Assay laboratories fill microplates with reagent all day, and hand pipetting is too slow and too uneven for them.
We want to offer them a bench microplate reagent dispenser with a removable peristaltic cassette.

1. We expect to sell 1,000 a year. It is a middle-priced instrument: cost matters, but even doses and easy cleaning come first.
2. It takes standard plates with a footprint of 127.76 x 85.48 mm (±0.25) and a height of 10 to 45 mm. They have 96, 384 or 1536 wells, at pitches of 9, 4.5 and 2.25 mm. Plates are set in from above by hand.
3. Doses start at 5 µl and are set in steps of 1 µl. A 96-well plate gets 100 µl in every well within 30 s, without anything touching the wells.
4. Reagent comes from a 1 litre bottle on the bench in front, 225 mm high with a neck opening of 30 mm. Reagent must touch no metal.
5. Everything that reagent or waste touches comes off without tools and bears an autoclave at 121 °C for 20 minutes. No hand movement needs more than 35 N.
6. At least 50 ml of priming waste is caught in the machine. It must not prime if nothing is there to catch it.
7. The pump has a cover, and no motor runs while that cover is open.
8. A spill of 50 ml on top must not reach the electrics. The outside is wiped with 70% ethanol.
9. It stands within 400 mm of width, 410 mm of depth and 250 mm of height, and weighs at most 10 kg, so one person can carry it.
10. It runs on 230 V through a standard IEC C13 lead. It is operated at the machine or from a computer by USB.

# The design

**What the plate and the clock ask for**

A 96-well plate has twelve columns of eight wells. At 100 µl a well it needs 9.6 ml in 30 s. A 1536-well plate spreads its 48 columns over 105.75 mm, and each 9 mm of row pitch holds four rows, 6.75 mm from first to last. So the machine needs a long plate axis, a short row axis and a height axis.

The heaviest daily load from outside is the user's own pull on the cassette, limited to 35 N.

**Eight tips, and a plate that moves**

One tip would need 9,600 µl / 56 µl = 171 pump turns, which is 43 s at four turns a second. Twelve tips along the plate's long side would be quick, but I estimate 3.6 N a tube while the cassette is being hooked, so twelve need 43 N. Eight need 29 N. I choose eight tips at 9 mm.

The pump could travel over a still plate, but it would drag eight bottle lines along. I move the plate instead. The carrier is 138 mm long and travels 152 mm, so it sweeps 290 mm of the 400 allowed. At its home end it stands clear of the pump cover, open from above.

**Closing a tube without a pressure shoe**

The tubing is silicone, 1.3 mm bore and 2.3 mm outside. Its two walls together are 1.0 mm thick. A fixed shoe would have to suit all eight tubes at once, and 0.05 mm more on each wall already takes a tenth of that gap. I stretch the tubes round a needle rotor instead, from 95 to 139 mm between their stops. Each then pulls with about 2.9 N (estimated) and presses itself flat.

The needles run on a 22 mm circle. One turn moves at most 69 mm x 1.33 µl/mm / 1.46 = 63 µl. Less what the pinches displace, I estimate 56 µl, or about 0.3 µl a full motor step. At four turns a second the 0.5 mm orifices give 224 / 0.196 = 1.1 m/s, which should throw the liquid clear of the tip.

A set screw stands proud on the coupling and passes a sensor once a turn. The controller needs this, because 5 µl is only about half of what passes between two needles.

**Keeping six needles straight**

A tube turns through 60° at each needle, so it presses with its own tension. Four tubes put 11.6 N on the 34 mm between two discs. A 2 mm stainless needle bends 0.04 mm there. Without the middle disc, 23 N over 74 mm would bend it 0.8 mm, more than a tube's wall. The tubes therefore run in two groups, each moved 2 mm outward from the tips' pitch to clear that disc.

The discs are acetal, in which the needles can spin. The shaft is 8 mm stainless in two 686 bearings. I estimate 0.21 N m to turn the rotor, and 0.31 with dry tubes; the motor holds 0.44 at standstill. What it keeps at four turns a second must be read from its torque curve before release.

**Three axes**

A GT2 belt on 20 teeth moves the plate 40 mm a turn, or 0.2 mm a full step. A sprung clip pushes the plate into one corner of its nest with 9.3 N x 12 / 30 = 3.7 N. At home a fixed post holds the clip open, so a plate drops in. Opening it takes about 12 N with the rail's friction. At its full 1.3 A the motor would push with 0.26 / 0.0064 = 41 N, which can pinch a finger between the carrier's arm and the hood. The controller therefore gives it only 1 A, at which it stalls at 0.2 / 0.0064 = 31 N.

The row axis needs only 6.75 mm. An eccentric of 4.5 mm throw in a slot gives 9 mm and cannot overrun.

The pump rises 48 mm on a Tr8 x 2 screw. Its lead angle has a tangent of 2 / (π x 7) = 0.09, below the usual thread friction of about 0.15, so the pump stays up without power. Even at 0.4 A the lift stalls only at about 90 N (estimated), and it could press the tips onto a finger on the plate. The controller therefore changes the pump's height only while the carrier is at home, clear of the tips.

**A cassette that hooks on**

Each half has two tabs that hook into slots in the pump's side plates, and the tubes' pull keeps them there. One lower tab and its slot are 1 mm thinner, so the cassette goes in one way only. Screws move the eight upper anchors to trim each channel. The shells are PP with 30% glass, the tips PP. The bottle weight is PEEK: PP would float, and steel is ruled out.

**Liquid above, mains below**

The deck is one moulding with two spill trays and a channel with a closed floor for the priming vessel. A curb 4.5 mm high surrounds its hatch. The vessel carries a magnet, and a Hall sensor under the channel finds it. The power supply stands 6 mm above the chassis floor, which has three drain holes.

The pump cover slides 107 mm on a ball rail. Pulled out over the pump, it stands at an inductive sensor that enables the motor drivers.

**Making it at 1,000 a year**

- Hood, deck and cover are moulded in flame-retardant PC-ABS, the vessel in PP, with draft and nearly even walls. The deck's vessel grooves need a slide in the mould.
- The cassette parts are moulded too; their notches open toward the rim.
- The chassis is 1.5 mm steel, laser cut and folded; the base plate is 4 mm steel.
- The pump body, carrier and slides locate other parts, so they are milled from 6061.
- Shaft, discs, eccentric and bottle weight are turned.
- Motors, rails, belt, coupling, bearings, tubing with its stops, power supply and switched inlet are bought.

**Order of assembly**

1. Fit nuts, feet, supply, inlet and earth to the chassis.
2. Build the drives and lift on the base plate and screw it to the chassis.
3. Add the deck, then the controller from below on its service cover.
4. Build the rotor into the pump body and hang the pump on the lift.
5. Fit the cassette and plate carrier.
6. Fit panel, keypad and pump cover to the hood, plug it in and screw it on.
7. Slide in the vessel.

**Check against the brief**

1. Volume: the processes suit 1,000 a year; not costed, which must be done before release.
2. Plates: met for size, as the nest of 128.4 x 86.2 mm takes the largest footprint, 128.01 x 85.73 mm. Whether the jets hit wells at a pitch of 2.25 mm is to be tested. A 45 mm plate passes 6 mm under the pump cover, but only without the loose plate adapter, which raises a plate by 18 mm. The last column of a 1536-well plate comes 1.9 mm before the end stop, which is little, so the software must brake in time.
3. Dose: to be tested. Step size allows 1 µl; pulsing at 5 µl, uneven channels and clean break-off are the risks. Filling takes 21 turns, about 5 s, plus eleven moves of 9 mm, for which some 25 s are left. So the 30 s are met if the pump motor keeps its speed. The tips are set 2 mm above the plate and touch no well.
4. Bottle: no metal is met. Reach is to be tested: the way over the rim and down takes about 370 of 400 mm free tube. The weight is 22 mm wide.
5. Cleaning: everything comes off by hand. Warping at 121 °C and the estimated 29 N are to be tested.
6. Waste: met for the volume, as the trough holds over 60 ml. The sensor finds the vessel; the software must refuse to prime without it, which is to be tested.
7. Cover: not met over low plates, the rest to be tested. The interlock should act once the cover has slid back about 9 mm. The cover is open in front, below and to the right, so finger reach is to be tested. With 2 mm of air over a 10 mm plate, the rotor's axis is at 94 + 10 + 2 + 26 = 132 mm, but the cover ends at 145, so a finger can get to the needles (next step below). The carrier runs in the open, and whether its 31 N do a finger no harm between its arm and the hood must be tested. While the pump changes its height, the tips stay at least 94 + 10 + 2 - 85 = 21 mm above the vessel's rim, but only 126 - 26 - 85 = 15 mm when it is lowered for the transport lock; whether that spares a thick finger must be tested too. At the top of its travel the pump's end plate comes within 205.5 - 174 - 20 = 11.5 mm of the cover's front lip, so the lift's 90 N can pinch a finger there (next step below).
8. Spill and ethanol: to be tested. PC-ABS can crack under ethanol where it is stressed, so the hood's screws are held to 0.4 N m.
9. Size and mass: met, at 355 x 370 x 224 mm with the vessel in but without the mains plug, and 8.85 kg. With the plug in, the depth stays open: a straight C13 plug and its cable's bend need more than the 410 - 370 = 40 mm left. Either an angled one is supplied, or the buyer must say that the lead doesn't count.
10. Power and control: the C14 inlet, keypad and opening for the USB socket are there; the software is to be tested.

One more weak spot: the pump hangs on a strip only 10 mm wide. Unhooking the cassette loads its two M4 screws with 29 x 82 / 5 = 480 N together. Their preload covers that, at about 2 / (0.2 x 0.004) = 2,500 N each, but they must be tightened to 2 N m.

Next step. The model below doesn't have it yet, and it holds up the release, as do the three finger tests in point 7:

1. Put a shield round the rotor that travels with the pump. It must open for the cassette and stop the motors while open, which costs a second sensor. Still to be worked out are how it opens, how it clears a low plate and the pump cover, how fingers are kept out from between the rising pump and the cover's lip, and where the sensor sits.

design.py (build123d, millimetres) builds the pieces and their assembly, and ends with product, the parts list, where each made piece names the folder of its shop programs. Its other words: bodies: what moves as one, the first standing still; joins: how the copies of a body hold; joints: a tree, each at 0 in the pose drawn; stops: copies that meet at the end of a range; loops: pins that close a linkage; couples: gears, screws, belts and cables; followers: pushed along until they touch; springs: their two ends; cables: drawn only; order: each copy with the way it comes from, and how far; show: about six seconds of the product at work; along: threaded on before the wire is fixed; in_place: wound, tied or threaded where it sits; carries: the load of its use; yearly: how many are made in a year; spec: the ratings, loads, sizes and flows of such a product. Part 1 of 3:

FILE: design.py
"""Microplate reagent dispenser with a peristaltic cassette. x points to the user, y to his right."""
from functools import cache
from math import cos, pi, radians, sin, sqrt, tan

from build123d import *


UP, DOWN, FRONT, BACK, RIGHT, LEFT = (0, 0, 1), (0, 0, -1), (1, 0, 0), (-1, 0, 0), (0, 1, 0), (0, -1, 0)
SIDES = (-1, 1)
CUT = Mode.SUBTRACT
PITCH = {2: 0.4, 3: 0.5, 4: 0.7, 5: 0.8}
CLEAR = {3: 3.4, 4: 4.5}
PRESS, SLIP, SHOULDER = 0.02, 0.03, 1.5  # dowel holes under and over size; the shoulders that square rails and carriages

# Deck
WALL, DRAFT = 3, 1
WIDTH, REAR_X, NOSE_X, NOSE_R, NOSE_LEAN = 355, -165, 169, 1700, 4
SKIRT_Z, DECK_Z, WAIST_Z, WAIST_X = 10, 85, 61, 104
TRAYS, TRAY_X, TRAY_DEPTH = [(-165, -57), (26, 165)], (40, 140), 3
CHANNEL_Y, CHANNEL_W, CHANNEL_X, CHANNEL_Z, STEP, STEP_X = -16, 67, 28, 60, 2, 159
LEDGE_W, LEDGE_Z, SNAP_X = 1.4, 67, 146
RIB_X, RIB_Z, GROOVE_W, GROOVE_H = (36, 128), 72.5, 67.8, 2.5
HATCH_X, HATCH_W, CURB_T, CURB_H = (-146, 13), 314, 1.4, 4.5  # the curb is higher than a puddle stands
MAGNET_AT, HALL_Z, HALL_HOLES = (55, -28), CHANNEL_Z - WALL - 5, [(s * 7, -7.3) for s in SIDES]  # the vessel's magnet and its sensor under the channel
MAGNET_Z, COLLAR_MOULDED, COLLAR_STAKED = CHANNEL_Z + 0.8, (5.9, 0.75), (5, 0.5)  # bore and height of the collar that is heat-staked over the magnet
DECK_BOSSES = [(x, s * 161) for x in (-85, 25, 120) for s in SIDES]

# Hood and console
HOOD_X, HOOD_W, HOOD_R, HOOD_DRAFT = (-157, 21), 338, 14, 1.5
CROWN_X, CROWN_Z, CROWN_R = -25, 224, 2100
CONSOLE = Plane((12.5, 102, 151.5), RIGHT, (sin(radians(24.5)), 0, cos(radians(24.5))))
SCOOP_X, SCOOP_R, SCOOP_LEAN, SCOOP_SKEW = -93, 22, 8, 3
MOUTH_Y, SLOT_Y, SLOT_Z = (-119.5, -47.5), (-43, 157), 100
BACKING_X, BACKING_Z = (HATCH_X[1] + 0.4, HOOD_X[1] - WALL - 0.3), DECK_Z + CURB_H
EAR_X, EAR_Y, EAR_Z = -10, 100, 95
FOIL_W, FOIL_L, FOIL_T, EMBOSS = 102, 160, 0.3, 0.4
ARROW_KEYS = [(0, 27), (0, 43), (0, 11.5), (-25, 27), (25, 27)]
RUN_KEYS = [(-41, 43), (-23, 53.5), (0, 59.5), (23, 53.5), (41, 43)]
SCREEN_Y, SCREEN, DISPLAY, WINDOW = 107.5, (74, 55), (77, 64, 8.5), (78, 63, 0.5)
PANEL_W, PANEL_Y, PANEL_DROP, PANEL_PILOT, PCB_T = 97, (3, 152), 9.5, (2.2, 7), 1.6
PANEL_HOLES = [(s * 43, y) for y in (12, 63, 112) for s in SIDES]

# Guard
GUARD_AT, GUARD_L, GUARD_W, GUARD_H, GUARD_T, GUARD_R = (135, -126.5, 213.5), 176, 117.5, 68.5, 3.5, 10
GUARD_TRAVEL, GUARD_DRAFT, GUARD_RAIL_L, RUNNER_X, RUNNER_Z, GUARD_PLATE_T = 107, 0.5, 148, -15, 189, 4  # it rides on a ball carriage

# Guard track, from the middle of that carriage on the guard's drafted side
TRACK = Location((RUNNER_X, GUARD_AT[1] - 0.6 + (RUNNER_Z - GUARD_AT[2] + GUARD_H) * tan(radians(GUARD_DRAFT)), RUNNER_Z), (-GUARD_DRAFT, 0, 0))
TRACK_T, TRACK_Y, TRACK_Z, TRACK_TAB, TRACK_SCREWS = 2, (-32, -1.5), (-24.5, 18), 12, [(x, -26) for x in (-114, -53, 8)]
CATCH_Y, CATCH_Z, CATCH_OFF, BALL_TRAVEL, GUARD_SENSOR_X = -6, -18.5, 1.7, 0.8, 14
CATCHES = [(-CATCH_OFF, CATCH_Y), (CATCH_OFF - GUARD_TRAVEL, CATCH_Y)]  # a ball clicks behind the guard's hardened pin at each end

# Chassis and base plate
SHEET_T, FLOOR_Z, CHASSIS_X, CHASSIS_W, FLANGE_Z, FLANGE_W, FLANGE_X = 1.5, 12, (-160, 148), 345, 66, 19, (-140, 140)
FLOOR_TOP, FRONT_X, FRONT_Z = FLOOR_Z + SHEET_T, 155, 32  # no finger passes between the front wall and the deck's nose
DRAINS = [(15, y) for y in (-100, -20, 60)]
VENT_X, VENT_Z, VENT_PITCH, VENTS, VENT = -89, 44, 10, 9, (3, 27)
FEET, FOOT_SEAT = [(x, s * 152) for x in (-140, 133) for s in SIDES], 3.4
BASE_T, BASE_X, EAR_W, EAR_TOP, EAR_PLAY = 4, (-145.4, 12), 18, 102, 0.6
BASE_Z = FLANGE_Z + BASE_T
BASE_SCREWS = [(x, s * 161) for x in (-125, -40) for s in SIDES]
BASE_WINDOWS = [((-133, -78), (-70, -18)), ((-135, -65), (10, 130))]  # for the lift motor and the harness
CABLE_CLIP_AT, CABLE_CLIP_REACH = (-139, -2), 11  # holds the leads that move with lift and row slide

# Electrics
SUPPLY_AT, SUPPLY_HOLES, SPACER_H = (75, 60), (77, 105), 6  # the supply takes 100 to 240 V, and stands clear of the floor under the closed deck
INLET_AT, EARTH_AT = (135, 40), (-75, 142)  # a land of 14 round the earth stud is kept bare of paint
BOARD_AT, BOARD, STANDOFF = (-107.5, 35), (100, 130), 10
BOARD_HOLES = [(sx * 38, sy * 60) for sx in SIDES for sy in SIDES]
COVER_Z, COVER_SLIDE, SERVICE_X, SERVICE_W = FLOOR_Z - SHEET_T, 15, (-150, -41), BOARD[1] + 6  # the board stands on a cover, which slides forward and drops out of the floor
COVER_SCREWS = [(x, BOARD_AT[1] + s * (SERVICE_W / 2 + 8)) for x in (-140, -51) for s in SIDES]
BOARD_Z = COVER_Z + STANDOFF
USB_Y, SERIAL_Y = 35, -10  # these and the plugs: from the board's middle
MOTOR_PLUGS, SENSOR_PLUGS = [(43, y) for y in (-42, -17, 8, 33)], [(1.5, -11), (0, -42)] + [(x, -59) for x in (-26, -13, 0, 13)]
POWER_PLUG, RIBBON_PLUG, PANEL_PLUG = (28, 58), (-20, 58), (0, 67)
SUPPLY_SCREWS = [(SUPPLY_AT[0] + sx * SUPPLY_HOLES[0] / 2, SUPPLY_AT[1] + sy * SUPPLY_HOLES[1] / 2) for sx in SIDES for sy in SIDES]
BOARD_POSTS = [(BOARD_AT[0] + x, BOARD_AT[1] + y) for x, y in BOARD_HOLES]

# Miniature rails of size 12, NEMA 17 motors and M5 sensors
RAIL_W, RAIL_H, RAIL_PITCH, CARRIAGE_L, CARRIAGE_W, CARRIAGE_HOLES = 12, 13, 25, 45.4, 27, 20
MOTOR_W, MOTOR_L, PUMP_MOTOR_L, MOTOR_HOLES, PILOT_D, SENSOR_L, SENSOR_GAP = 42.3, 34, 48, 31, 22, 30, 0.6
SLIDE_Z = BASE_Z + RAIL_H

# Plate drive
PLATE_TRAVEL, PLATE_RAIL_X, PLATE_RAIL_L, STOP_D = (-143, 9), -2, 197, 9
BELT_X, BELT_Y, BELT_Z, BELT_W, PULLEY_R, BELT_BACK, BELT_IN, HUB_SCREW = -32, (-52, 148), BASE_Z + 5.5, 6, 20 / pi, 0.4, 1, 8
SADDLE_T, SADDLE_W, CLAMP_T, CLAMP_Z, CLAMP_PITCH = 4, 29, 2, BELT_Z + 7, 9
JAW_X = BELT_X + PULLEY_R + BELT_BACK
HEEL_X = JAW_X - 1.1  # the clamp squeezes the belt by a fifth

# Plate carrier and adapter
CARRIER_AT, CARRIER, CARRIER_T, FENCE_H, LEAD_IN = (91, 74, SLIDE_Z + SADDLE_T), (94, 138), 7, 4, 1
NEST, SBS, SBS_R = (86.2, 128.4), (85.48, 127.76), 3.2  # SBS nest and SBS footprint
ARM_Y, ARM_X, BLOCK_Y, LEDGE_H = 42, PLATE_RAIL_X - CARRIER_AT[0], 47, 5
CLIP_AT, CLIP_W, CLIP_T, CLIP_SWING = (-84, 63), 11, 5.8, (-1.5, 6.3)
CLIP_OPEN, POST_ARM = 5, 13  # at home a post meets the clip's tail and turns it this far open
CLIP_POST = (CARRIER_AT[0] + CLIP_AT[0] - POST_ARM, round(CARRIER_AT[1] + CLIP_AT[1] + PLATE_TRAVEL[1] + CLIP_W / 2 + 2 - POST_ARM * tan(radians(CLIP_OPEN)), 1))
SPRING_X, SPRING_D, SPRING_WIRE, SPRING_L, SPRING_FREE = -12, 3.2, 0.5, 12, 16
SPRING_POCKET = 4.2  # in the arm, with room for the spring to bow as the clip turns
ADAPTER, ADAPTER_FOOT, ADAPTER_FLOOR, ADAPTER_H, PAD = (94, 137), 14, 18, 22.5, (71, 110, 2)
SADDLE_Y = CARRIER_AT[1] + ARM_Y
PLATE_RAIL_Y = SADDLE_Y + sum(PLATE_TRAVEL) / 2
PLATE_STOPS = [(PLATE_RAIL_X + 8, SADDLE_Y + t + s * (CARRIAGE_L + STOP_D) / 2) for s, t in zip(SIDES, PLATE_TRAVEL)]
NEST_PLAY = ((NEST[0] - SBS[0]) / 2, (SBS[1] - NEST[1]) / 2)  # the clip pushes the plate to the front left

# Row shift and lift
THROW, ECCENTRIC_D, ECCENTRIC_AT, ROW_AT, ROW_RAIL_L, ROW_T = 4.5, 22, (-105, -118), (-66, -88), 60, 8
ROW_X, ROW_Y = (-134, -50), (-141, -14)
ROW_TOP = SLIDE_Z + ROW_T
LIFT_TRAVEL, LIFT_RAIL_X, LIFT_RAIL_L, LEAD, NUT_AT, NUT_HOLES, LUG_T = 24, -68, 92, 2, (-110, -47), 16, 9
LIFT_T, LIFT_FRONT, COLUMN_T, COLUMN_X, COLUMN_TOP, COLUMN_SCREWS = 12, 5, 12, (-94, -56), 205, (-86, -64)
SENSORS = {"plate": (-20.5, 137), "row": (-131, -85), "lift": (-88, 194)}

# Pump, from the rotor's axis at the rear plate's inner face
PUMP_AT, SPAN, CHEEK_T, SLOT_DEPTH = (40, -83, 150), 94, 9, 5
CHEEK_Y, CHEEK_Z, NOSE_Y, NOSE_Z = (-33, 44), (-17, 20), 54.5, -3
LOWER_SLOT, UPPER_SLOT, REST_SLOT, SLOT_H = (38, -15.5), (28, 7), (-26, -13), 8  # cassette slots: closed end, underside
SLOT_KEY = 1  # the lower front slot and its tab are this much thinner, so the cassette goes in one way only
LOCK_SEAT = (-6.5, NOSE_Y, NOSE_Z - 2.5)  # the transport lock's thread
BRIDGE_Y, BRIDGE_Z, BRIDGE_SCREWS = (17, 37), (-9, -1), (22, 32)
BLOCK = (36, 60, 44)
BLOCK_SCREWS, HANG_Z, DOWEL_Z = [(-25.5, 0), (25.5, -13), (25.5, 3)], (-5, 15), (-18.5, 8)
DISC_D, DISC_T, MIDDLE_T, DISC_X, NEEDLES, NEEDLE_D, NEEDLE_R, NEEDLE_IN = 32, 7, 6, 3, 6, 2, 11, 4
HUB_D, HUB_L, DETENT_Y, LABEL_T = 14, 12, 47, 0.3
TIGHT, LOOSE, END_PLAY = 0.005, 0.01, 0.3  # the bearings are pressed on k5 and slide into H7; the front seat is deeper, so that they are not nipped
SHAFT_D, JOURNAL_D, FLAT, BEARING, SHAFT_END, COUPLING_X, COUPLING_L = 8, 6, 0.5, (13, 5), -18, -34, 23
COUPLING_SCREWS = (COUPLING_X + 3.5, COUPLING_X + COUPLING_L - 3.5)
INDEX_R, INDEX_SENSOR_L = 10, 15  # the coupling's rear set screw stands proud and passes a sensor once a turn
MOTOR_X = -CHEEK_T - BLOCK[0]
LIFT_Y = PUMP_AT[1] + BLOCK[1] / 2
COLUMN_Y = LIFT_Y + LIFT_T + RAIL_H
HANG_X = PUMP_AT[0] + MOTOR_X + 5

# Cassette, from the rotor's axis at its middle
TIPS = [(k - 3.5) * 9 for k in range(8)]  # pitch 9
LANE_SHIFT = 2  # over the rotor the tubes run in two groups, clear of the middle disc
LANES = [x + LANE_SHIFT * (1 if x > 0 else -1) for x in TIPS]
TIP_Y, TIP_L = CHANNEL_Y + 1.5 - PUMP_AT[1], 6.5  # the jets meet the flank of the vessel's ridge
TUBE_D, TUBE_BORE, TUBE_END, TUBE_STOP, WIRE_X = 2.3, 1.3, 60, (4.5, 3), (SPAN - DISC_X) / 2
WRAP_R = NEEDLE_R + NEEDLE_D / 2 + TUBE_D / 2 - TUBE_BORE  # on a needle the bore is pinched shut
SHELL_T, SHELL_L, TAB_L, TAB_H, TAB_LEAD = 1.5, 93, 14, 7.6, 1.2
ANCHOR, ANCHOR_TUBE, ANCHOR_SCREW, ANCHOR_THREAD, SOCKET = (7, 12, 9.7), 7.15, 3, 6, 2
LOWER_Y, UPPER_Y, LOWER_TOP, UPPER_ANCHOR_Y, ADJUST_Y = (38, 75), (28, 83), -0.5, 48, 61.5  # the upper anchors can be set 5 either way
LOWER_FLOOR, UPPER_FLOOR = -WRAP_R - ANCHOR_TUBE, WRAP_R - ANCHOR_TUBE
LOWER_RIM, UPPER_RIM = LOWER_SLOT[1] + TAB_H, UPPER_SLOT[1] + TAB_H
LOWER_SCREWS, UPPER_SCREWS = [(s * 41, y) for s in SIDES for y in (46, 68)], [(-41, 54), (0, 54), (41, 54), (0, 35), (-41, 76)]  # three stand where the anchors press on the lid

# Priming vessel
VESSEL_W, VESSEL_X, VESSEL_T, SPOUT_R, TROUGH_W, TROUGH_X, DRAIN_Z = 63.6, (29.5, 185.5), 2, 18, 46, (37.5, 158), 50
WING_Z = LEDGE_Z + 0.25  # the underside of its two wings, and the parting line
GUTTER = Plane((TROUGH_X[0], 0, 70), z_dir=(sin(radians(2)), 0, cos(radians(2))), x_dir=(cos(radians(2)), 0, -sin(radians(2))))  # falls to the drain
WEIGHT_D, WEIGHT_H, WEIGHT_HOLES, WEIGHT_CONE, WEIGHT_SINK = 22, 22, 7, 6, 3.2  # it sinks the eight empty tubes 290 deep
WEIGHT_PLACE = Pos(0, CHANNEL_Y) * GUTTER.location * Pos(124, 0)  # parked in the vessel


def at(way, points):
    """Places whose z axis points that way."""
    return [Plane(p, x_dir=UP if way[2] == 0 else FRONT, z_dir=way).location for p in points]


def level(points, z):
    return [(x, y, z) for x, y in points]


def square(pitch, x=0, y=0):
    return [(x + i * pitch / 2, y + j * pitch / 2) for i in SIDES for j in SIDES]


def both(size):
    return -size / 2, size / 2


def area(u, v, r=0, mode=Mode.ADD):
    """A rectangle between the given limits, in the open sketch."""
    with Locations((sum(u) / 2, sum(v) / 2)):
        RectangleRounded(u[1] - u[0], v[1] - v[0], r, mode=mode) if r else Rectangle(u[1] - u[0], v[1] - v[0], mode=mode)


def slab(x, y, z, r=0, taper=0, mode=Mode.ADD):
    """A block between the given limits, with upright corners of radius r; it narrows from z[0] to z[1] by taper."""
    face = Face.make_rect(x[1] - x[0], y[1] - y[0], Plane((sum(x) / 2, sum(y) / 2, z[0]), FRONT, UP if z[1] > z[0] else DOWN))
    extrude(face.fillet_2d(r, face.vertices()) if r else face, abs(z[1] - z[0]), taper=taper, mode=mode)


def rod(d, z, d_end=None, mode=Mode.ADD):
    """A cylinder or cone from z[0] to z[1] at the open locations."""
    with Locations(at(UP if z[1] > z[0] else DOWN, [(0, 0, z[0])])):
        if d_end:
            Cone(d / 2, d_end / 2, abs(z[1] - z[0]), align=(Align.CENTER, Align.CENTER, Align.MIN), mode=mode)
        else:
            Cylinder(d / 2, abs(z[1] - z[0]), align=(Align.CENTER, Align.CENTER, Align.MIN), mode=mode)


def holes(places, d, depth):
    with Locations(places):
        rod(d, (0, -depth), mode=CUT)


def tapped(places, d, depth):
    """Blind threads, with the tap drill's hole under them."""
    holes(places, d, depth)
    holes(places, d - PITCH[d], depth + 3 * PITCH[d])


def dowelled(places):
    """Blind seats for pressed dowels 3 x 10, with the drill's hole under them."""
    holes(places, 3 - PRESS, 5)
    holes(places, 2.7, 6.5)


def counterbored(places, d, depth, sink):
    holes(places, CLEAR[d], depth)
    holes(places, 2 * d, sink)


def countersunk(places, d, depth):
    holes(places, CLEAR[d], depth)
    with Locations(places):
        rod(2.24 * d, (0, -0.62 * d), d, CUT)


def rail_holes(length):
    count = int((length - 10) // RAIL_PITCH) + 1
    return [(k - (count - 1) / 2) * RAIL_PITCH for k in range(count)]


# Housing

def channel(grow):
    """The room for the priming vessel."""
    with BuildPart() as room:
        slab((CHANNEL_X - grow, NOSE_X + 20), (CHANNEL_Y - CHANNEL_W / 2 - grow, CHANNEL_Y + CHANNEL_W / 2 + grow), (CHANNEL_Z - grow, DECK_Z + 1), 3 + grow, -DRAFT)
    return room.part


@cache
def deck_body(wall=0):
    """The deck's outside; with a wall, the room under it."""
    top, high = DECK_Z - wall, DECK_Z - SKIRT_Z
    with BuildPart() as body:
        slab((REAR_X + wall, NOSE_X + 20), both(WIDTH - 2 * wall), (SKIRT_Z, top), taper=DRAFT)
        with Locations((NOSE_X - NOSE_R, 0)):
            rod(2 * (NOSE_R - wall), (SKIRT_Z - 1, DECK_Z + 1), 2 * (NOSE_R - wall - high * tan(radians(NOSE_LEAN))), Mode.INTERSECT)
        fillet([e for e in body.edges().group_by(Axis.Z)[-1] if e.center().X > WAIST_X], 13 - wall)
        fillet([e for f in body.faces() if abs(f.normal_at().Y) > 0.9 or f.normal_at().X < -0.9 for e in f.edges() if e.center().Z > SKIRT_Z + 1], 6 - wall)
        for y in TRAYS:  # spill trays: a groove round a raised field
            grow = wall * tan(radians(22.5))
            slab((TRAY_X[0] - grow, TRAY_X[1] + grow), (y[0] - grow, y[1] + grow), (top, top - TRAY_DEPTH), 13 + grow, 45, CUT)
            slab((TRAY_X[0] + 7 + grow, TRAY_X[1] - 7 - grow), (y[0] + 7 + grow, y[1] - 7 - grow), (top - TRAY_DEPTH, top - 1.5), 7 - grow, 45)
        add(channel(wall), mode=CUT)
        with BuildPart(mode=CUT):  # the step round its rim
            add(channel(wall + STEP))
            with BuildSketch(Plane.XZ) as side:
                Polygon((0, SKIRT_Z), (STEP_X - wall + 5, SKIRT_Z), (STEP_X - wall, top - STEP), (0, top - STEP), align=None)
                fillet(side.vertices().group_by(Axis.Y)[-1].sort_by(Axis.X)[-1], 11 - wall)
            extrude(amount=WIDTH, both=True, mode=CUT)
    return body.part


@cache
def under_skirt():
    """All that lies below the deck's stepped lower edge, but for the channel."""
    with BuildPart() as under:
        with BuildSketch(Plane.XZ) as side:
            Polygon((-300, -100), (300, -100), (300, SKIRT_Z), (WAIST_X + 1, SKIRT_Z), (WAIST_X - 1, WAIST_Z), (-300, WAIST_Z), align=None)
            fillet(side.vertices().group_by(Axis.Y)[-1].sort_by(Axis.X)[-1], 9)
        extrude(amount=300, both=True)
        slab((0, WAIST_X + 5), (CHANNEL_Y - CHANNEL_W, CHANNEL_Y + CHANNEL_W), (FRONT_Z, WAIST_Z), mode=CUT)
    return under.part


@cache
def hatch(grow=0):
    """The opening under the hood, with notches for the base plate's ears."""
    ear, rim = EAR_W / 2 + 1 + grow, WALL + 0.1 - grow
    with BuildSketch(Plane.XY.offset(DECK_Z)) as opening:
        area((HATCH_X[0] - grow, HATCH_X[1] + grow), both(HATCH_W + 2 * grow), 5 + grow)
        area((EAR_X - ear, EAR_X + ear), both(HOOD_W - 2 * rim), 1 + grow)
        for s in SIDES:
            area((HOOD_X[0] + rim, 0), (s * EAR_Y - ear, s * EAR_Y + ear), 1 + grow)
    return opening.sketch


@cache
def wing_grooves():
    """The vessel's wings run in them, between the channel's ledges and its ribs."""
    with BuildPart() as grooves:
        for length in (0, 180):
            grow = length * tan(radians(0.55))  # they widen toward the front
            with BuildSketch(Plane.YZ.offset(RIB_X[0] + length)), Locations((CHANNEL_Y, LEDGE_Z + GROOVE_H / 2)):
                Rectangle(GROOVE_W + 2 * grow, GROOVE_H + 2 * grow)
        loft(ruled=True)
    return grooves.part


@cache
def make_deck():
    with BuildPart() as deck:
        add(deck_body())
        add([deck_body(WALL), under_skirt()], mode=CUT)
        extrude(hatch(CURB_T), CURB_H, taper=DRAFT)
        extrude(hatch(), CURB_H, taper=-DRAFT, mode=CUT)
        extrude(hatch(), -WALL, mode=CUT)
        slab(BACKING_X, (MOUTH_Y[1], SLOT_Y[0]), (DECK_Z, BACKING_Z), taper=DRAFT)  # backs the hood's thin post
        for s in SIDES:  # ledges that guide the vessel and ribs that keep it down; its beads snap into the notch, a plain gap
            y = CHANNEL_Y + s * CHANNEL_W / 2
            for x, z in ((RIB_X, RIB_Z), ((RIB_X[0], SNAP_X - 2), LEDGE_Z), ((SNAP_X + 2, SNAP_X + 12), LEDGE_Z)):
                slab(x, (y - LEDGE_W, y + LEDGE_W), (CHANNEL_Z, z), 1.2, 0.6)
        add(wing_grooves(), mode=CUT)
        with Locations(MAGNET_AT), Locations(HALL_HOLES):
            rod(6.2, (HALL_Z, CHANNEL_Z - WALL), 6.4)
            rod(2.3, (HALL_Z, HALL_Z + 6), 2.15, CUT)
        with Locations(DECK_BOSSES):
            rod(7, (FLANGE_Z, DECK_Z - WALL), 7.4)
            rod(2.8, (FLANGE_Z, FLANGE_Z + 12), 2.55, CUT)
    return deck.part


@cache
def hood_body(wall=0):
    """The hood's outside; with a wall, the room inside it."""
    with BuildPart() as body:
        slab((HOOD_X[0] + wall, HOOD_X[1] - wall), both(HOOD_W - 2 * wall), (DECK_Z, CROWN_Z + 5), HOOD_R - wall, HOOD_DRAFT)
        with Locations(at(RIGHT, [(CROWN_X, 0, CROWN_Z - CROWN_R)])), Locations(Rot(0, 0, 180)):
            Cylinder(CROWN_R - wall, 2 * HOOD_W, mode=Mode.INTERSECT)
        with BuildSketch(Plane(CONSOLE.location * Rot(0, 0, -SCOOP_SKEW) * Rot(90, 0, 0))) as scoop:
            Polygon((SCOOP_X - wall, -wall), (120, -wall), (120, 120), (SCOOP_X - wall - 120 * tan(radians(SCOOP_LEAN)), 120), align=None)
            fillet(scoop.vertices().group_by(Axis.Y)[0].sort_by(Axis.X)[0], SCOOP_R + wall)
        extrude(amount=250, both=True, mode=CUT)
        crown = max(body.faces(), key=lambda f: f.center().Z)
        fillet([e for e in crown.edges() if e.center().Y > -5 and HOOD_X[0] + 14 < e.center().X < HOOD_X[1] - 12 and e.center().Y < 130], 10 - wall)
        walls = [f for f in body.faces() if f.bounding_box().min.Z < DECK_Z + 1]
        edges = [e for f in walls for e in f.edges()]
        fillet([e for e in edges if sum(e.is_same(other) for other in edges) == 1], 6 - wall)
    return body.part


@cache
def hood_mouth():
    """The openings in the hood's front: for pump and guard, and for the carrier's arm."""
    y, z = GUARD_AT[1:]
    with BuildPart() as mouth:
        with BuildSketch(Plane.YZ.offset(HOOD_X[1] - 9)) as shape:
            area((y - 1.2, y + GUARD_W + 0.5), (z - GUARD_H - 0.7, z + 0.7))
            fillet(shape.vertices().group_by(Axis.Y)[-1].sort_by(Axis.X)[0], GUARD_R + 0.7)
            area((MOUTH_Y[1], 0), (DECK_Z, z - GUARD_T - 0.3), mode=CUT)
            area(MOUTH_Y, (DECK_Z, z - GUARD_T))
            area(SLOT_Y, (DECK_Z, SLOT_Z))
        extrude(amount=60)
    return mouth.part


@cache
def console_windows():
    """Upright holes through the console, for the display and the ten switches."""
    with BuildPart() as windows:
        with BuildSketch(CONSOLE.offset(-FOIL_T)) as shapes:
            with Locations((0, SCREEN_Y + 0.5)):
                RectangleRounded(DISPLAY[0] + 2, DISPLAY[1] + 4, 1)
            with Locations([(x, y + 0.5) for x, y in ARROW_KEYS + RUN_KEYS]):
                Circle(5)
        extrude(shapes.sketch, (WALL - FOIL_T) / CONSOLE.z_dir.Z + 0.1, DOWN)
    return windows.part


HOOD_SCREWS = [p for s in SIDES for p in at((0, s, 0), [(EAR_X, s * (HOOD_W / 2 - 0.2), EAR_Z)])] + at(BACK, [(HOOD_X[0] + 0.2, s * EAR_Y, EAR_Z) for s in SIDES])
PANEL_SEATS = [CONSOLE.location * p for p in at(DOWN, level(PANEL_HOLES, -PANEL_DROP))]


@cache
def hood_room():
    """The inside of the hood, less its bosses."""
    with BuildPart() as room:
        add(hood_body(WALL))
        extrude(hatch(CURB_T + 0.25), CURB_H + 0.5, taper=HOOD_DRAFT)  # clears the deck's curb at the ears
        with Locations([(TRACK * Pos(x, y, TRACK_Z[1])).position for x, y in TRACK_SCREWS]):
            rod(7, (0, 17), 7.6, CUT)
            rod(2.8, (0, 12), 2.55)
        with BuildPart(mode=CUT):
            for x, y, z in [seat.position for seat in PANEL_SEATS]:
                slab((x - 3, x + 6), (y - 2.9, y + 2.9), (z - 4, z + 11), 2.8, -DRAFT)
            split(bisect_by=CONSOLE.offset(-PANEL_DROP))
    return room.part


@cache
def hood_outside():
    with BuildPart() as outside:
        add(hood_body())
        with BuildSketch(CONSOLE.offset(-FOIL_T)):
            area(both(FOIL_W + 0.8), (-0.4, FOIL_L + 0.8), 2.4)
        extrude(amount=2, dir=UP, mode=CUT)
    return outside.part


@cache
def hood_moulding():
    with BuildPart() as hood:
        add(hood_outside())
        add([hood_room(), hood_mouth(), console_windows()], mode=CUT)
    return hood.part


def make_hood():
    with BuildPart() as hood:
        add(hood_moulding())
        holes([p * Pos(0, 0, 1) for p in HOOD_SCREWS], CLEAR[4], WALL + 2)
        holes(PANEL_SEATS, *PANEL_PILOT)
    return hood.part


@cache
def guard_body():
    with BuildPart() as body:
        slab((-GUARD_L, 0), (-0.6, GUARD_W), (-GUARD_H, 0), taper=GUARD_DRAFT)
        fillet(body.edges().group_by(Axis.Z)[-1].sort_by(Axis.Y)[0], GUARD_R)
        fillet([e for e in body.faces().sort_by(Axis.X)[-1].edges() if e.center().Z > 1 - GUARD_H and e.center().Y < GUARD_W - 2], 3)
        with BuildPart():  # finger rib
            slab((-8.5, -4.5), (25, 100), (0, 4), 1.9, 6)
    return body.part


GUARD_HOLES = [(Pos(GUARD_AT).inverse() * TRACK * at(LEFT, [(x, -0.5, z)])[0], d) for x, z, d in level(square(CARRIAGE_HOLES), CLEAR[3]) + [(0, CATCH_Z, CLEAR[4])]]


@cache
def guard_moulding():
    with BuildPart() as guard:
        add(guard_body())
        for x, inset, r in (((-GUARD_L - 10, -GUARD_T), GUARD_T, GUARD_R - GUARD_T), ((-10, 10), 8, 4)):  # the inside, then the front lip
            with BuildPart(mode=CUT) as room:
                slab(x, (inset - 0.6, GUARD_W + 10), (-GUARD_H, -inset), taper=GUARD_DRAFT)
                fillet(room.edges().group_by(Axis.Z)[-1].sort_by(Axis.Y)[0], r)
        with BuildSketch(Plane.XZ):  # rounds the lower front corner
            area((-GUARD_L - 10, 0.5), (-GUARD_H - 0.5, 20), 7)
        extrude(amount=2 * GUARD_W, both=True, mode=Mode.INTERSECT)
    return guard.part


def make_guard():
    with BuildPart() as guard:
        add(guard_moulding())
        for place, d in GUARD_HOLES:
            holes([place], d, 6)
    return guard.part


def folded(plane, points, t, span):
    """A strip of thickness t along the middle line through points, bent to an inside radius of t."""
    with BuildSketch(plane.offset(span[0])) as section:
        with BuildLine():
            FilletPolyline(points, radius=1.5 * t)
        trace(line_width=t)
    extrude(section.sketch, span[1] - span[0], plane.z_dir)


TRACK_X = (-GUARD_TRAVEL - CARRIAGE_L / 2, CARRIAGE_L / 2)
GUARD_RAIL_SCREWS = [(u - GUARD_TRAVEL / 2, 0) for u in rail_holes(GUARD_RAIL_L)]
TRACK_THREADS = [(CATCHES, 4), ([(GUARD_SENSOR_X, CATCH_Y)], 5)]


def make_guard_track():
    """Its web carries the rail, its lower flange the catches and the sensor; the end tabs stop the carriage."""
    t = TRACK_T
    y, low, high, rear, front = -RAIL_H - t / 2, TRACK_Z[0] + t / 2, TRACK_Z[1] - t / 2, TRACK_X[0] - t / 2, TRACK_X[1] + t / 2
    with BuildPart() as track:
        folded(Plane.YZ, [(TRACK_Y[1], low), (y, low), (y, high), (TRACK_Y[0], high)], t, (TRACK_X[0] + t, TRACK_X[1] - t))
        folded(Plane.XY, [(rear, TRACK_Y[1]), (rear, y), (front, y), (front, TRACK_Y[1])], t, both(TRACK_TAB))
        holes(at(RIGHT, [(x, -RAIL_H, z) for x, z in GUARD_RAIL_SCREWS]), CLEAR[4], t)
        holes(level(TRACK_SCREWS, TRACK_Z[1]), 4, t)
        for points, d in TRACK_THREADS:
            holes(level(points, TRACK_Z[0] + t), d, t)
    return track.part


def make_guard_plate():
    """It clamps the guard's wall to the carriage, and carries the catch pin."""
    with BuildPart() as plate:
        slab(both(32), (-14.5, 6.5 - CATCH_Z), (0, GUARD_PLATE_T), 3)
        holes(level(square(CARRIAGE_HOLES), GUARD_PLATE_T), CLEAR[3], GUARD_PLATE_T)
        holes([(0, -CATCH_Z, GUARD_PLATE_T)], 4 - PRESS, GUARD_PLATE_T)
    return plate.part


@cache
def foil_side(z):
    """All under the foil's face that lies at height z, with the ten embossed keys."""
    with BuildPart() as side:
        slab(both(FOIL_W + 40), (-20, FOIL_L + 20), (-1, z))
        with BuildSketch(Plane.XY.offset(z)):
            with Locations(ARROW_KEYS):
                SlotOverall(17 + 0.5 * z, 13 + 0.5 * z)
            with Locations(RUN_KEYS):
                Circle(6.5 + 0.25 * z)
        extrude(amount=EMBOSS, taper=60)
    return side.part


def make_keypad_foil():
    with BuildPart() as foil:
        with BuildSketch(Plane.XY.offset(-FOIL_T)):
            area(both(FOIL_W), (0.2, FOIL_L + 0.2), 2)
            with Locations((0, SCREEN_Y)):
                RectangleRounded(*SCREEN, 1, mode=CUT)
        extrude(amount=2)
        add(foil_side(0), mode=Mode.INTERSECT)
        add(foil_side(-FOIL_T), mode=CUT)
    return foil.part


def make_display_window():
    """Bonded under the foil's opening, it keeps spills from the display."""
    with BuildPart() as window:
        slab(both(WINDOW[0]), both(WINDOW[1]), (0, WINDOW[2]), 2)
    return window.part


def make_panel_board():
    with BuildPart() as board:
        slab(both(PANEL_W), PANEL_Y, (0, PCB_T))
        holes(level(PANEL_HOLES, PCB_T), 3.2, PCB_T)
    return board.part


def make_controller_board():
    with BuildPart() as board:
        slab(both(BOARD[0]), both(BOARD[1]), (0, PCB_T))
        holes(level(BOARD_HOLES + [(9.1 - BOARD[0] / 2, SERIAL_Y + s * 12.5) for s in SIDES], PCB_T), 3.2, PCB_T)
    return board.part


# Rear wall: middle (y, z) and size of the cut-outs for mains inlet, USB and serial port
PORTS = [(INLET_AT, (47.5, 27.5)), ((BOARD_AT[1] + USB_Y, BOARD_Z + 7.5), (14, 13)), ((BOARD_AT[1] + SERIAL_Y, BOARD_Z + 8), (32, 14))]
FLOOR_HOLES = [(FEET + COVER_SCREWS, 5.4), (SUPPLY_SCREWS, 3.4), ([EARTH_AT], 4), (DECK_BOSSES + DRAINS, 8)]
SERVICE_Y = (BOARD_AT[1] - SERVICE_W / 2, BOARD_AT[1] + SERVICE_W / 2)
FLANGE_HOLES = [(BASE_SCREWS, 5.4), (DECK_BOSSES, 4), (PLATE_STOPS[1:], 8)]

# The transport lock screws the lowered pump's nose to the carrier; in use it is kept on the rear wall
LOCK_T, LOCK_FOOT, LOCK_EDGE, LOCK_Y, LOCK_THREADS = 2, 12, 5, -90, [(s * 32, -33) for s in SIDES]
LOCK_PITCH = CARRIER_AT[0] + LOCK_THREADS[0][0] - PUMP_AT[0] - LOCK_SEAT[0]
LOCK_H = PUMP_AT[2] - LIFT_TRAVEL + LOCK_SEAT[2] - CARRIER_AT[2] - CARRIER_T
LOCK_SCREWS = [(LOCK_Y + y, FLOOR_Z - LOCK_T + LOCK_H) for y in both(LOCK_PITCH)]


def make_chassis():
    t, half = SHEET_T, CHASSIS_W / 2
    y, low, high = half - t / 2, FLOOR_Z + t / 2, FLANGE_Z - t / 2
    with BuildPart() as chassis:
        folded(Plane.YZ, [(-y, high - 1.5 * t), (-y, low), (y, low), (y, high - 1.5 * t)], t, (CHASSIS_X[0] + 3 * t, CHASSIS_X[1] - 3 * t))
        folded(Plane.XZ, [(CHASSIS_X[0] + t / 2, FLANGE_Z), (CHASSIS_X[0] + t / 2, low), (FRONT_X - t / 2, low), (FRONT_X - t / 2, FRONT_Z)], t, both(CHASSIS_W - 6 * t))
        for s in SIDES:
            folded(Plane.YZ, [(s * y, VENT_Z), (s * y, high), (s * (half - FLANGE_W), high)], t, FLANGE_X)
            slab(CHASSIS_X, (s * y - t / 2, s * y + t / 2), (FLOOR_Z + 3 * t, FLANGE_Z - 3 * t))
        with BuildSketch(Plane.XZ):
            with Locations((VENT_X, VENT_Z)), GridLocations(VENT_PITCH, 1, VENTS, 1):
                SlotOverall(VENT[1], VENT[0], rotation=90)
        extrude(amount=half, both=True, mode=CUT)
        with BuildSketch(Plane.YZ.offset(CHASSIS_X[0])):
            for middle, size in PORTS:
                with Locations(middle):
                    RectangleRounded(*size, 1)
            with Locations(LOCK_SCREWS):
                Circle(2.1)
        extrude(amount=t, mode=CUT)
        slab(SERVICE_X, SERVICE_Y, (FLOOR_Z, FLOOR_TOP), 2, mode=CUT)
        for z, table in ((FLOOR_TOP, FLOOR_HOLES), (FLANGE_Z, FLANGE_HOLES)):
            for points, d in table:
                holes(level(points, z), d, t)
    return chassis.part


def make_service_cover():
    with BuildPart() as cover:
        slab((SERVICE_X[0] - 5, SERVICE_X[1] + 5), (SERVICE_Y[0] - 15, SERVICE_Y[1] + 15), (0, SHEET_T), 4)
        holes(level(BOARD_POSTS, SHEET_T), 4.2, SHEET_T)
        holes(level(COVER_SCREWS, SHEET_T), CLEAR[4], SHEET_T)
    return cover.part


def make_transport_lock():
    t = LOCK_T
    with BuildPart() as lock:
        folded(Plane.XZ, [(t / 2, LOCK_H + LOCK_EDGE), (t / 2, t / 2), (LOCK_FOOT + LOCK_EDGE, t / 2)], t, both(LOCK_PITCH + 2 * LOCK_EDGE))
        holes(at(BACK, [(0, y, LOCK_H) for y in both(LOCK_PITCH)]), CLEAR[3], t)
        holes([(LOCK_FOOT, y, t) for y in both(LOCK_PITCH)], CLEAR[3], t)
    return lock.part


PLATE_MOTOR_AT, IDLER_AT, TENSION = (BELT_X, BELT_Y[0]), (BELT_X, BELT_Y[1]), (-1, 5)
ROW_RAIL_X = ROW_AT[0] + THROW
BASE_RAIL_SCREWS = [(PLATE_RAIL_X, PLATE_RAIL_Y + u) for u in rail_holes(PLATE_RAIL_L)] + [(ROW_RAIL_X + u, ROW_AT[1]) for u in rail_holes(ROW_RAIL_L)]
CABLE_SCREW = (CABLE_CLIP_AT[0] + CABLE_CLIP_REACH, CABLE_CLIP_AT[1])
BASE_THREADS = [([IDLER_AT, CABLE_SCREW, *PLATE_STOPS], 4), ([SENSORS["plate"], SENSORS["row"]], 5)]
RAIL_PINS = [(PLATE_RAIL_X + RAIL_W / 2 + 1.5, PLATE_RAIL_Y + s * 85) for s in SIDES] + [(ROW_RAIL_X + s * 25, ROW_AT[1] + RAIL_W / 2 + 1.5) for s in SIDES]  # the rails lie against them
BASE_PINS = [(RAIL_PINS, 3 - PRESS), ([CLIP_POST], 4 - PRESS)]
EAR_OUT = HOOD_W / 2 - WALL - EAR_PLAY


@cache
def base_flat():
    """The flat part of the base plate, with the reliefs beside its ears."""
    with BuildSketch() as flat:
        area(BASE_X, both(CHASSIS_W - 1), 3)
        for x, y in BASE_WINDOWS:
            area(x, y, 3, CUT)
        with Locations(DECK_BOSSES[:2]):
            RectangleRounded(14, 14, 3, mode=CUT)
        for s in SIDES:
            with Locations((EAR_X, s * (EAR_OUT + 1))):
                RectangleRounded(EAR_W + 6, 20, 1, mode=CUT)
            with Locations((BASE_X[0], s * EAR_Y)):
                RectangleRounded(6, EAR_W + 6, 1, mode=CUT)
        with Locations(BASE_SCREWS + BASE_RAIL_SCREWS):
            Circle(CLEAR[4] / 2, mode=CUT)
        with Locations(square(MOTOR_HOLES, *ECCENTRIC_AT)):
            Circle(CLEAR[3] / 2, mode=CUT)
        with Locations(ECCENTRIC_AT):
            Circle(PILOT_D / 2 + 0.15, mode=CUT)
        with Locations((BELT_X, BELT_Y[0] + sum(TENSION) / 2)):  # the motor slides in to let the belt over the flanges, and out to tension it
            SlotCenterToCenter(TENSION[1] - TENSION[0], PILOT_D + 0.3, rotation=90, mode=CUT)
            with Locations(square(MOTOR_HOLES)):
                SlotCenterToCenter(TENSION[1] - TENSION[0], CLEAR[3], rotation=90, mode=CUT)
    return flat.sketch


def make_base_plate():
    z, y, x = FLANGE_Z + BASE_T / 2, EAR_OUT - BASE_T / 2, BASE_X[0] - 1.5 * BASE_T
    with BuildPart() as base:
        extrude(Pos(0, 0, FLANGE_Z) * base_flat(), BASE_T)
        for s in SIDES:
            folded(Plane.YZ, [(s * (y - 9), z), (s * y, z), (s * y, EAR_TOP)], BASE_T, (EAR_X - EAR_W / 2, EAR_X + EAR_W / 2))
            folded(Plane.XZ, [(x + 9, z), (x, z), (x, EAR_TOP)], BASE_T, (s * EAR_Y - EAR_W / 2, s * EAR_Y + EAR_W / 2))
        holes(HOOD_SCREWS, 4, 8)
        for points, d in BASE_THREADS + BASE_PINS:
            holes(level(points, BASE_Z), d, BASE_T)
    return base.part


# Plate drive

def nest(floor, top):
    """Cuts an SBS nest with its lead-in."""
    slab(both(NEST[0]), both(NEST[1]), (floor, top), mode=CUT)
    slab(both(NEST[0] + 2 * LEAD_IN), both(NEST[1] + 2 * LEAD_IN), (top, top - LEAD_IN), 2, 45, CUT)


ARM_SCREWS = square(CARRIAGE_HOLES, ARM_X, ARM_Y)
ARM_EDGE = (ARM_Y - SADDLE_W / 2, ARM_Y + SADDLE_W / 2)
SPRING_SEAT = (CLIP_AT[0] + SPRING_X, ARM_EDGE[1], LEDGE_H + 3)
ARM_BACK, CURB_GROOVE = 14, DECK_Z + CURB_H + 0.8 - CARRIER_AT[2]


def make_plate_carrier():
    x, y, top, back, curb = CARRIER[0] / 2, CARRIER[1] / 2, CARRIER_T + FENCE_H, ARM_X - ARM_BACK, HATCH_X[1] - CARRIER_AT[0]
    with BuildPart() as carrier:
        with BuildSketch() as plan:
            Polygon((x, -y), (x, y), (17 - x, y), (11 - x, y - 2.5), (back, y - 2.5), (back, ARM_EDGE[0]), (-x, ARM_EDGE[0]), (-x, -y), align=None)
            fillet([v for v in plan.vertices() if v.X > back + 1], 5)
            area((-35.5, 35.5), (-26, 45), 5, CUT)
        extrude(amount=top)
        nest(CARRIER_T, top)
        with BuildSketch(Plane.XY.offset(CARRIER_T)):  # walls stay at three corners; the long sides are open to a gripper
            area((-120, 60), (-45, 45))
            area((-32, 32), (-80, 80))
            area((-120, 0), (0, BLOCK_Y))
            area((-x, 0), (0, 80))
            with Locations([(i * (NEST[0] / 2 - 1), j * (NEST[1] / 2 - 1)) for i, j in ((1, 1), (1, -1), (-1, -1))]):
                Circle(2.75)
        extrude(amount=FENCE_H, mode=CUT)
        with BuildSketch(Plane.XY.offset(LEDGE_H)) as ledge:  # for the clip
            Polygon((-120, ARM_EDGE[1]), (2 - x, ARM_EDGE[1]), (22 - x, ARM_EDGE[1] + 20), (-120, ARM_EDGE[1] + 20), align=None)
            fillet(ledge.vertices().group_by(Axis.Y)[0].sort_by(Axis.X)[-1], 4)
        extrude(amount=top, mode=CUT)
        counterbored(level(ARM_SCREWS, top), 3, top, FENCE_H)
        holes(level([*LOCK_THREADS, (-57.5, 52), (-72.5, 52), CLIP_AT], top), 3, top)  # threads for the transport lock, and the clip's pivot
        slab((curb - 1, curb + CURB_T + 1), (0, y), (0, CURB_GROOVE), mode=CUT)  # rides over the deck's curb
        holes(at(RIGHT, [SPRING_SEAT]), SPRING_POCKET, 6)
    return carrier.part


CORNER = Vector(-SBS[0] / 2 + SBS_R + NEST_PLAY[0] - CLIP_AT[0], SBS[1] / 2 - SBS_R + NEST_PLAY[1] - CLIP_AT[1]) + Vector(-1, 1) * SBS_R / sqrt(2)
CLIP_TAIL, CLIP_LEAD, CLIP_SLOPE, CLIP_REACH = 16, 3, 30, CORNER.X - CORNER.Y


def make_plate_clip():
    """Its slanted nose bears on the plate's rear right corner."""
    y, reach = CLIP_W / 2, CLIP_REACH
    with BuildPart() as clip:
        with BuildSketch() as plan:
            Polygon((-CLIP_TAIL, 0.8 - y), (0, -y), (reach - y, -y), (reach + 3, 3), (reach + 0.5, y), (-CLIP_TAIL, y), align=None)
            fillet(plan.vertices().group_by(Axis.Y)[-1], 2.5)
            Circle(2.05, mode=CUT)
        extrude(amount=CLIP_T)
        split(bisect_by=Plane((reach, 0, CLIP_T - CLIP_LEAD), z_dir=(-1, 1, -sqrt(2) * tan(radians(CLIP_SLOPE)))))  # lead-in
        holes(at(LEFT, [(SPRING_X, -y, CLIP_T / 2)]), 3.4, SPRING_L - 7)
    return clip.part


def make_clip_spring():
    with BuildPart() as spring:
        rod(SPRING_D, (0, SPRING_L))
        rod(SPRING_D - 2 * SPRING_WIRE, (0, SPRING_L), mode=CUT)
    return spring.part


def make_plate_adapter():
    with BuildPart() as adapter:
        slab(both(SBS[0]), both(SBS[1]), (0, ADAPTER_FOOT), SBS_R)
        slab(both(ADAPTER[0]), both(ADAPTER[1]), (ADAPTER_FOOT, ADAPTER_H), 5)
        nest(ADAPTER_FLOOR, ADAPTER_H)
        with BuildSketch(Plane.XY.offset(ADAPTER_FLOOR)):  # open corners
            with GridLocations(*ADAPTER, 2, 2):
                Rectangle(18, 20)
        extrude(amount=ADAPTER_H, mode=CUT)
        slab(both(PAD[0]), both(PAD[1]), (ADAPTER_FLOOR, ADAPTER_FLOOR + PAD[2]), 4)
        slab(both(SBS[0] - 8), both(SBS[1] - 8), (0, ADAPTER_FOOT), 9, mode=CUT)
    return adapter.part


CLAMP_SCREWS = [(HEEL_X - PLATE_RAIL_X, s * CLAMP_PITCH / 2, CLAMP_Z - SLIDE_Z) for s in SIDES]


def make_saddle():
    """One shoulder lies against the carriage, the other takes the end of the carrier's arm."""
    side, high = -CARRIAGE_W / 2, SADDLE_T + SHOULDER
    heel, jaw, low = HEEL_X - PLATE_RAIL_X, JAW_X - PLATE_RAIL_X, BELT_Z - BELT_W / 2 - 0.5 - SLIDE_Z
    with BuildPart() as saddle:
        with BuildSketch(Plane.XZ):
            Polygon((14, 0), (14, SADDLE_T), (-ARM_BACK, SADDLE_T), (-ARM_BACK, high), (heel, high), (heel, low + 7), (jaw, low + 7), (jaw, low), (side, low), (side, 0), align=None)
        extrude(amount=SADDLE_W / 2, both=True)
        holes(level(square(CARRIAGE_HOLES), SADDLE_T), CLEAR[3], SADDLE_T)
        tapped(at(BACK, CLAMP_SCREWS), 3, 7)
    return saddle.part

def make_belt_clamp():
    with BuildPart() as clamp:
        slab((BELT_Z - BELT_W / 2 - 0.5 - CLAMP_Z, 4.5), both(SADDLE_W - 9), (0, CLAMP_T), 2)
        holes([(0, y, CLAMP_T) for _, y, _ in CLAMP_SCREWS], CLEAR[3], CLAMP_T)
    return clamp.part


# Row shift and lift

ROW_SCREWS = square(CARRIAGE_HOLES, *ROW_AT) + square(MOTOR_HOLES, *NUT_AT)
COLUMN_FEET = [(x, COLUMN_Y + COLUMN_T / 2) for x in COLUMN_SCREWS]
COLUMN_DOWELS = [(x, COLUMN_Y - 2) for x in COLUMN_SCREWS]
YOKE_AT = (ECCENTRIC_AT[0] - THROW, ECCENTRIC_AT[1])


def make_row_slide():
    with BuildPart() as slide:
        with BuildSketch():
            area(ROW_X, ROW_Y, 5)
            with Locations(YOKE_AT):
                SlotCenterToCenter(2 * THROW + 1, ECCENTRIC_D + 0.08, rotation=90, mode=CUT)
            with Locations(NUT_AT):
                Circle(PILOT_D / 2 + 0.05, mode=CUT)
        extrude(amount=ROW_T)
        counterbored(level(ROW_SCREWS, ROW_T), 3, ROW_T, 3)
        holes(level(COLUMN_FEET, ROW_T), CLEAR[4], ROW_T)
        holes(level(COLUMN_DOWELS, ROW_T), 3 + SLIP, ROW_T)
        with Locations((ROW_AT[0], ROW_AT[1] + CARRIAGE_W / 2 + 2, -SHOULDER / 2)):  # shoulder for the carriage
            Box(28, 4, SHOULDER)
    return slide.part


ECCENTRIC_H, ECCENTRIC_Z, GRUB_Z = 18, BASE_Z + 3, 6


def make_eccentric():
    with BuildPart() as eccentric:
        rod(ECCENTRIC_D, (0, ECCENTRIC_H))
        chamfer(eccentric.edges().filter_by(GeomType.CIRCLE), 0.5)
        holes([(THROW, 0, ECCENTRIC_H)], 5.03, ECCENTRIC_H)
        holes(at(BACK, [(-ECCENTRIC_D / 2, 0, GRUB_Z)]), 3, ECCENTRIC_D / 2 + THROW)
    return eccentric.part


def make_column():
    """The lugs above and below the rail stop the carriage."""
    reach = LIFT_TRAVEL + CARRIAGE_L / 2
    with BuildPart() as column:
        slab(COLUMN_X, (-6, COLUMN_T), (ROW_TOP - PUMP_AT[2], COLUMN_TOP - PUMP_AT[2]))
        slab(COLUMN_X, (-6, 0), (-reach, reach), mode=CUT)
        slab((LIFT_RAIL_X + RAIL_W / 2, COLUMN_X[1]), (-SHOULDER, 0), (18 - reach, reach - 18))  # shoulder for the rail
        counterbored(at(RIGHT, [(LIFT_RAIL_X, COLUMN_T, z) for z in rail_holes(LIFT_RAIL_L)]), 4, COLUMN_T, COLUMN_T - 3)
        holes(at(RIGHT, [(SENSORS["lift"][0], COLUMN_T, SENSORS["lift"][1] - PUMP_AT[2])]), 5, COLUMN_T)
        tapped(at(DOWN, [(x, COLUMN_T / 2, ROW_TOP - PUMP_AT[2]) for x in COLUMN_SCREWS]), 4, 9.5)
        dowelled(at(DOWN, [(x, y - COLUMN_Y, ROW_TOP - PUMP_AT[2]) for x, y in COLUMN_DOWELS]))
    return column.part


NUT_SCREWS = [(NUT_AT[0], NUT_AT[1] + s * NUT_HOLES / 2) for s in SIDES]


def make_lift_slide():
    x, z = NUT_AT[0], BLOCK[2] / 2
    with BuildPart() as slide:
        with BuildSketch(Plane.XZ) as side:
            Polygon((x - 13, -z), (LIFT_FRONT, -z), (LIFT_FRONT, z), (x + 13, z), (x + 13, LUG_T - z), (x - 13, LUG_T - z), align=None)
            fillet(side.vertices().sort_by_distance((x + 13, LUG_T - z))[0], 6.5)
        extrude(amount=-LIFT_T)
        slab((x - 13, x + 13), (LIFT_T / 2 - 13, LIFT_T / 2 + 13), (-z, LUG_T - z))
        holes([(x, LIFT_T / 2, LUG_T - z)], 10.4, LUG_T)
        holes([(u, v - LIFT_Y, LUG_T - z) for u, v in NUT_SCREWS], CLEAR[3], LUG_T)
        counterbored(at(LEFT, [(u, 0, v) for u, v in square(CARRIAGE_HOLES, LIFT_RAIL_X)]), 3, LIFT_T, LIFT_T - 5)
        counterbored(at(RIGHT, [(HANG_X, LIFT_T, v) for v in HANG_Z]), 4, LIFT_T, 2)
        holes(at(LEFT, [(HANG_X, 0, v) for v in DOWEL_Z]), 3 + SLIP, LIFT_T)
        with Locations((LIFT_RAIL_X + CARRIAGE_W / 2 + 2, LIFT_T + SHOULDER / 2)):  # shoulder for the carriage
            Box(4, SHOULDER, BLOCK[2])
    return slide.part


# Pump

def make_motor_block():
    with BuildPart() as block:
        slab((0, BLOCK[0]), both(BLOCK[1]), both(BLOCK[2]))
        holes(at(BACK, [(0, 0, 0)]), PILOT_D + 0.1, BLOCK[0])
        counterbored(at(FRONT, [(BLOCK[0], y, z) for y, z in square(MOTOR_HOLES)]), 3, BLOCK[0], BLOCK[0] - 5)
        counterbored(at(BACK, [(0, y, z) for y, z in BLOCK_SCREWS]), 3, BLOCK[0], 1)
        tapped(at(RIGHT, [(HANG_X - PUMP_AT[0] - MOTOR_X, BLOCK[1] / 2, z) for z in HANG_Z]), 4, 7)
        holes([(x - MOTOR_X, 0, BLOCK[2] / 2) for x in COUPLING_SCREWS], 6, BLOCK[2] / 2)  # for the coupling's key
        holes(at(DOWN, [(COUPLING_SCREWS[0] - MOTOR_X, 0, -BLOCK[2] / 2)]), 5, BLOCK[2] / 2)  # the index sensor's thread
        dowelled(at(RIGHT, [(HANG_X - PUMP_AT[0] - MOTOR_X, BLOCK[1] / 2, z) for z in DOWEL_Z]))
    return block.part


def cheek(s):
    """A side of the pump body, from its inner face outward along s * x: bearing seat, cassette slots, bridge screws."""
    (y0, y1), (z0, z1) = CHEEK_Y, CHEEK_Z
    for depth, corner in (((SLOT_DEPTH, CHEEK_T), 9), ((0, SLOT_DEPTH), 26)):
        with BuildSketch(Plane.YZ.offset(s * depth[0]), mode=Mode.PRIVATE) as side:
            Polygon((y0, z0), (NOSE_Y, z0), (NOSE_Y, NOSE_Z), (y1, NOSE_Z), (y1, z1), (y0, z1), align=None)
            for spot, r in (((y0, z0), 5), ((y1, NOSE_Z), 6), ((y1, z1), 9), ((y0, z1), corner)):
                fillet(side.vertices().sort_by_distance(spot)[0], r)
            if depth[0] == 0:
                for (y, z), out, key in ((LOWER_SLOT, 1, SLOT_KEY * (s > 0)), (UPPER_SLOT, 1, 0), (REST_SLOT, -1, 0)):
                    area(sorted((y, y + 30 * out)), (z + key, z + SLOT_H), 1.6, CUT)
                area((UPPER_SLOT[0] + 6, NOSE_Y), (UPPER_SLOT[1], z1), mode=CUT)  # the upper slot is a hook
        extrude(side.sketch, depth[1] - depth[0], (s, 0, 0))
    holes(at((-s, 0, 0), [(0, 0, 0)]), BEARING[0] + LOOSE, BEARING[1] + END_PLAY * (s > 0))
    countersunk(at((s, 0, 0), [(s * CHEEK_T, y, sum(BRIDGE_Z) / 2) for y in BRIDGE_SCREWS]), 4, CHEEK_T)


def make_rear_plate():
    with BuildPart() as plate:
        cheek(-1)
        holes(at(FRONT, [(0, 0, 0)]), 10.5, CHEEK_T)
        holes(at(FRONT, [(0, DETENT_Y, LOWER_SLOT[1] + SLOT_H / 2)]), 4, CHEEK_T)
        tapped(at(BACK, [(-CHEEK_T, y, z) for y, z in BLOCK_SCREWS]), 3, 5.8)
        tapped(at(RIGHT, [LOCK_SEAT]), 3, 7)
    return plate.part


def make_end_plate():
    with BuildPart() as plate:
        cheek(1)
        holes(at(BACK, [(0, 0, 0)]), 10.5, BEARING[1] + 1)
    return plate.part
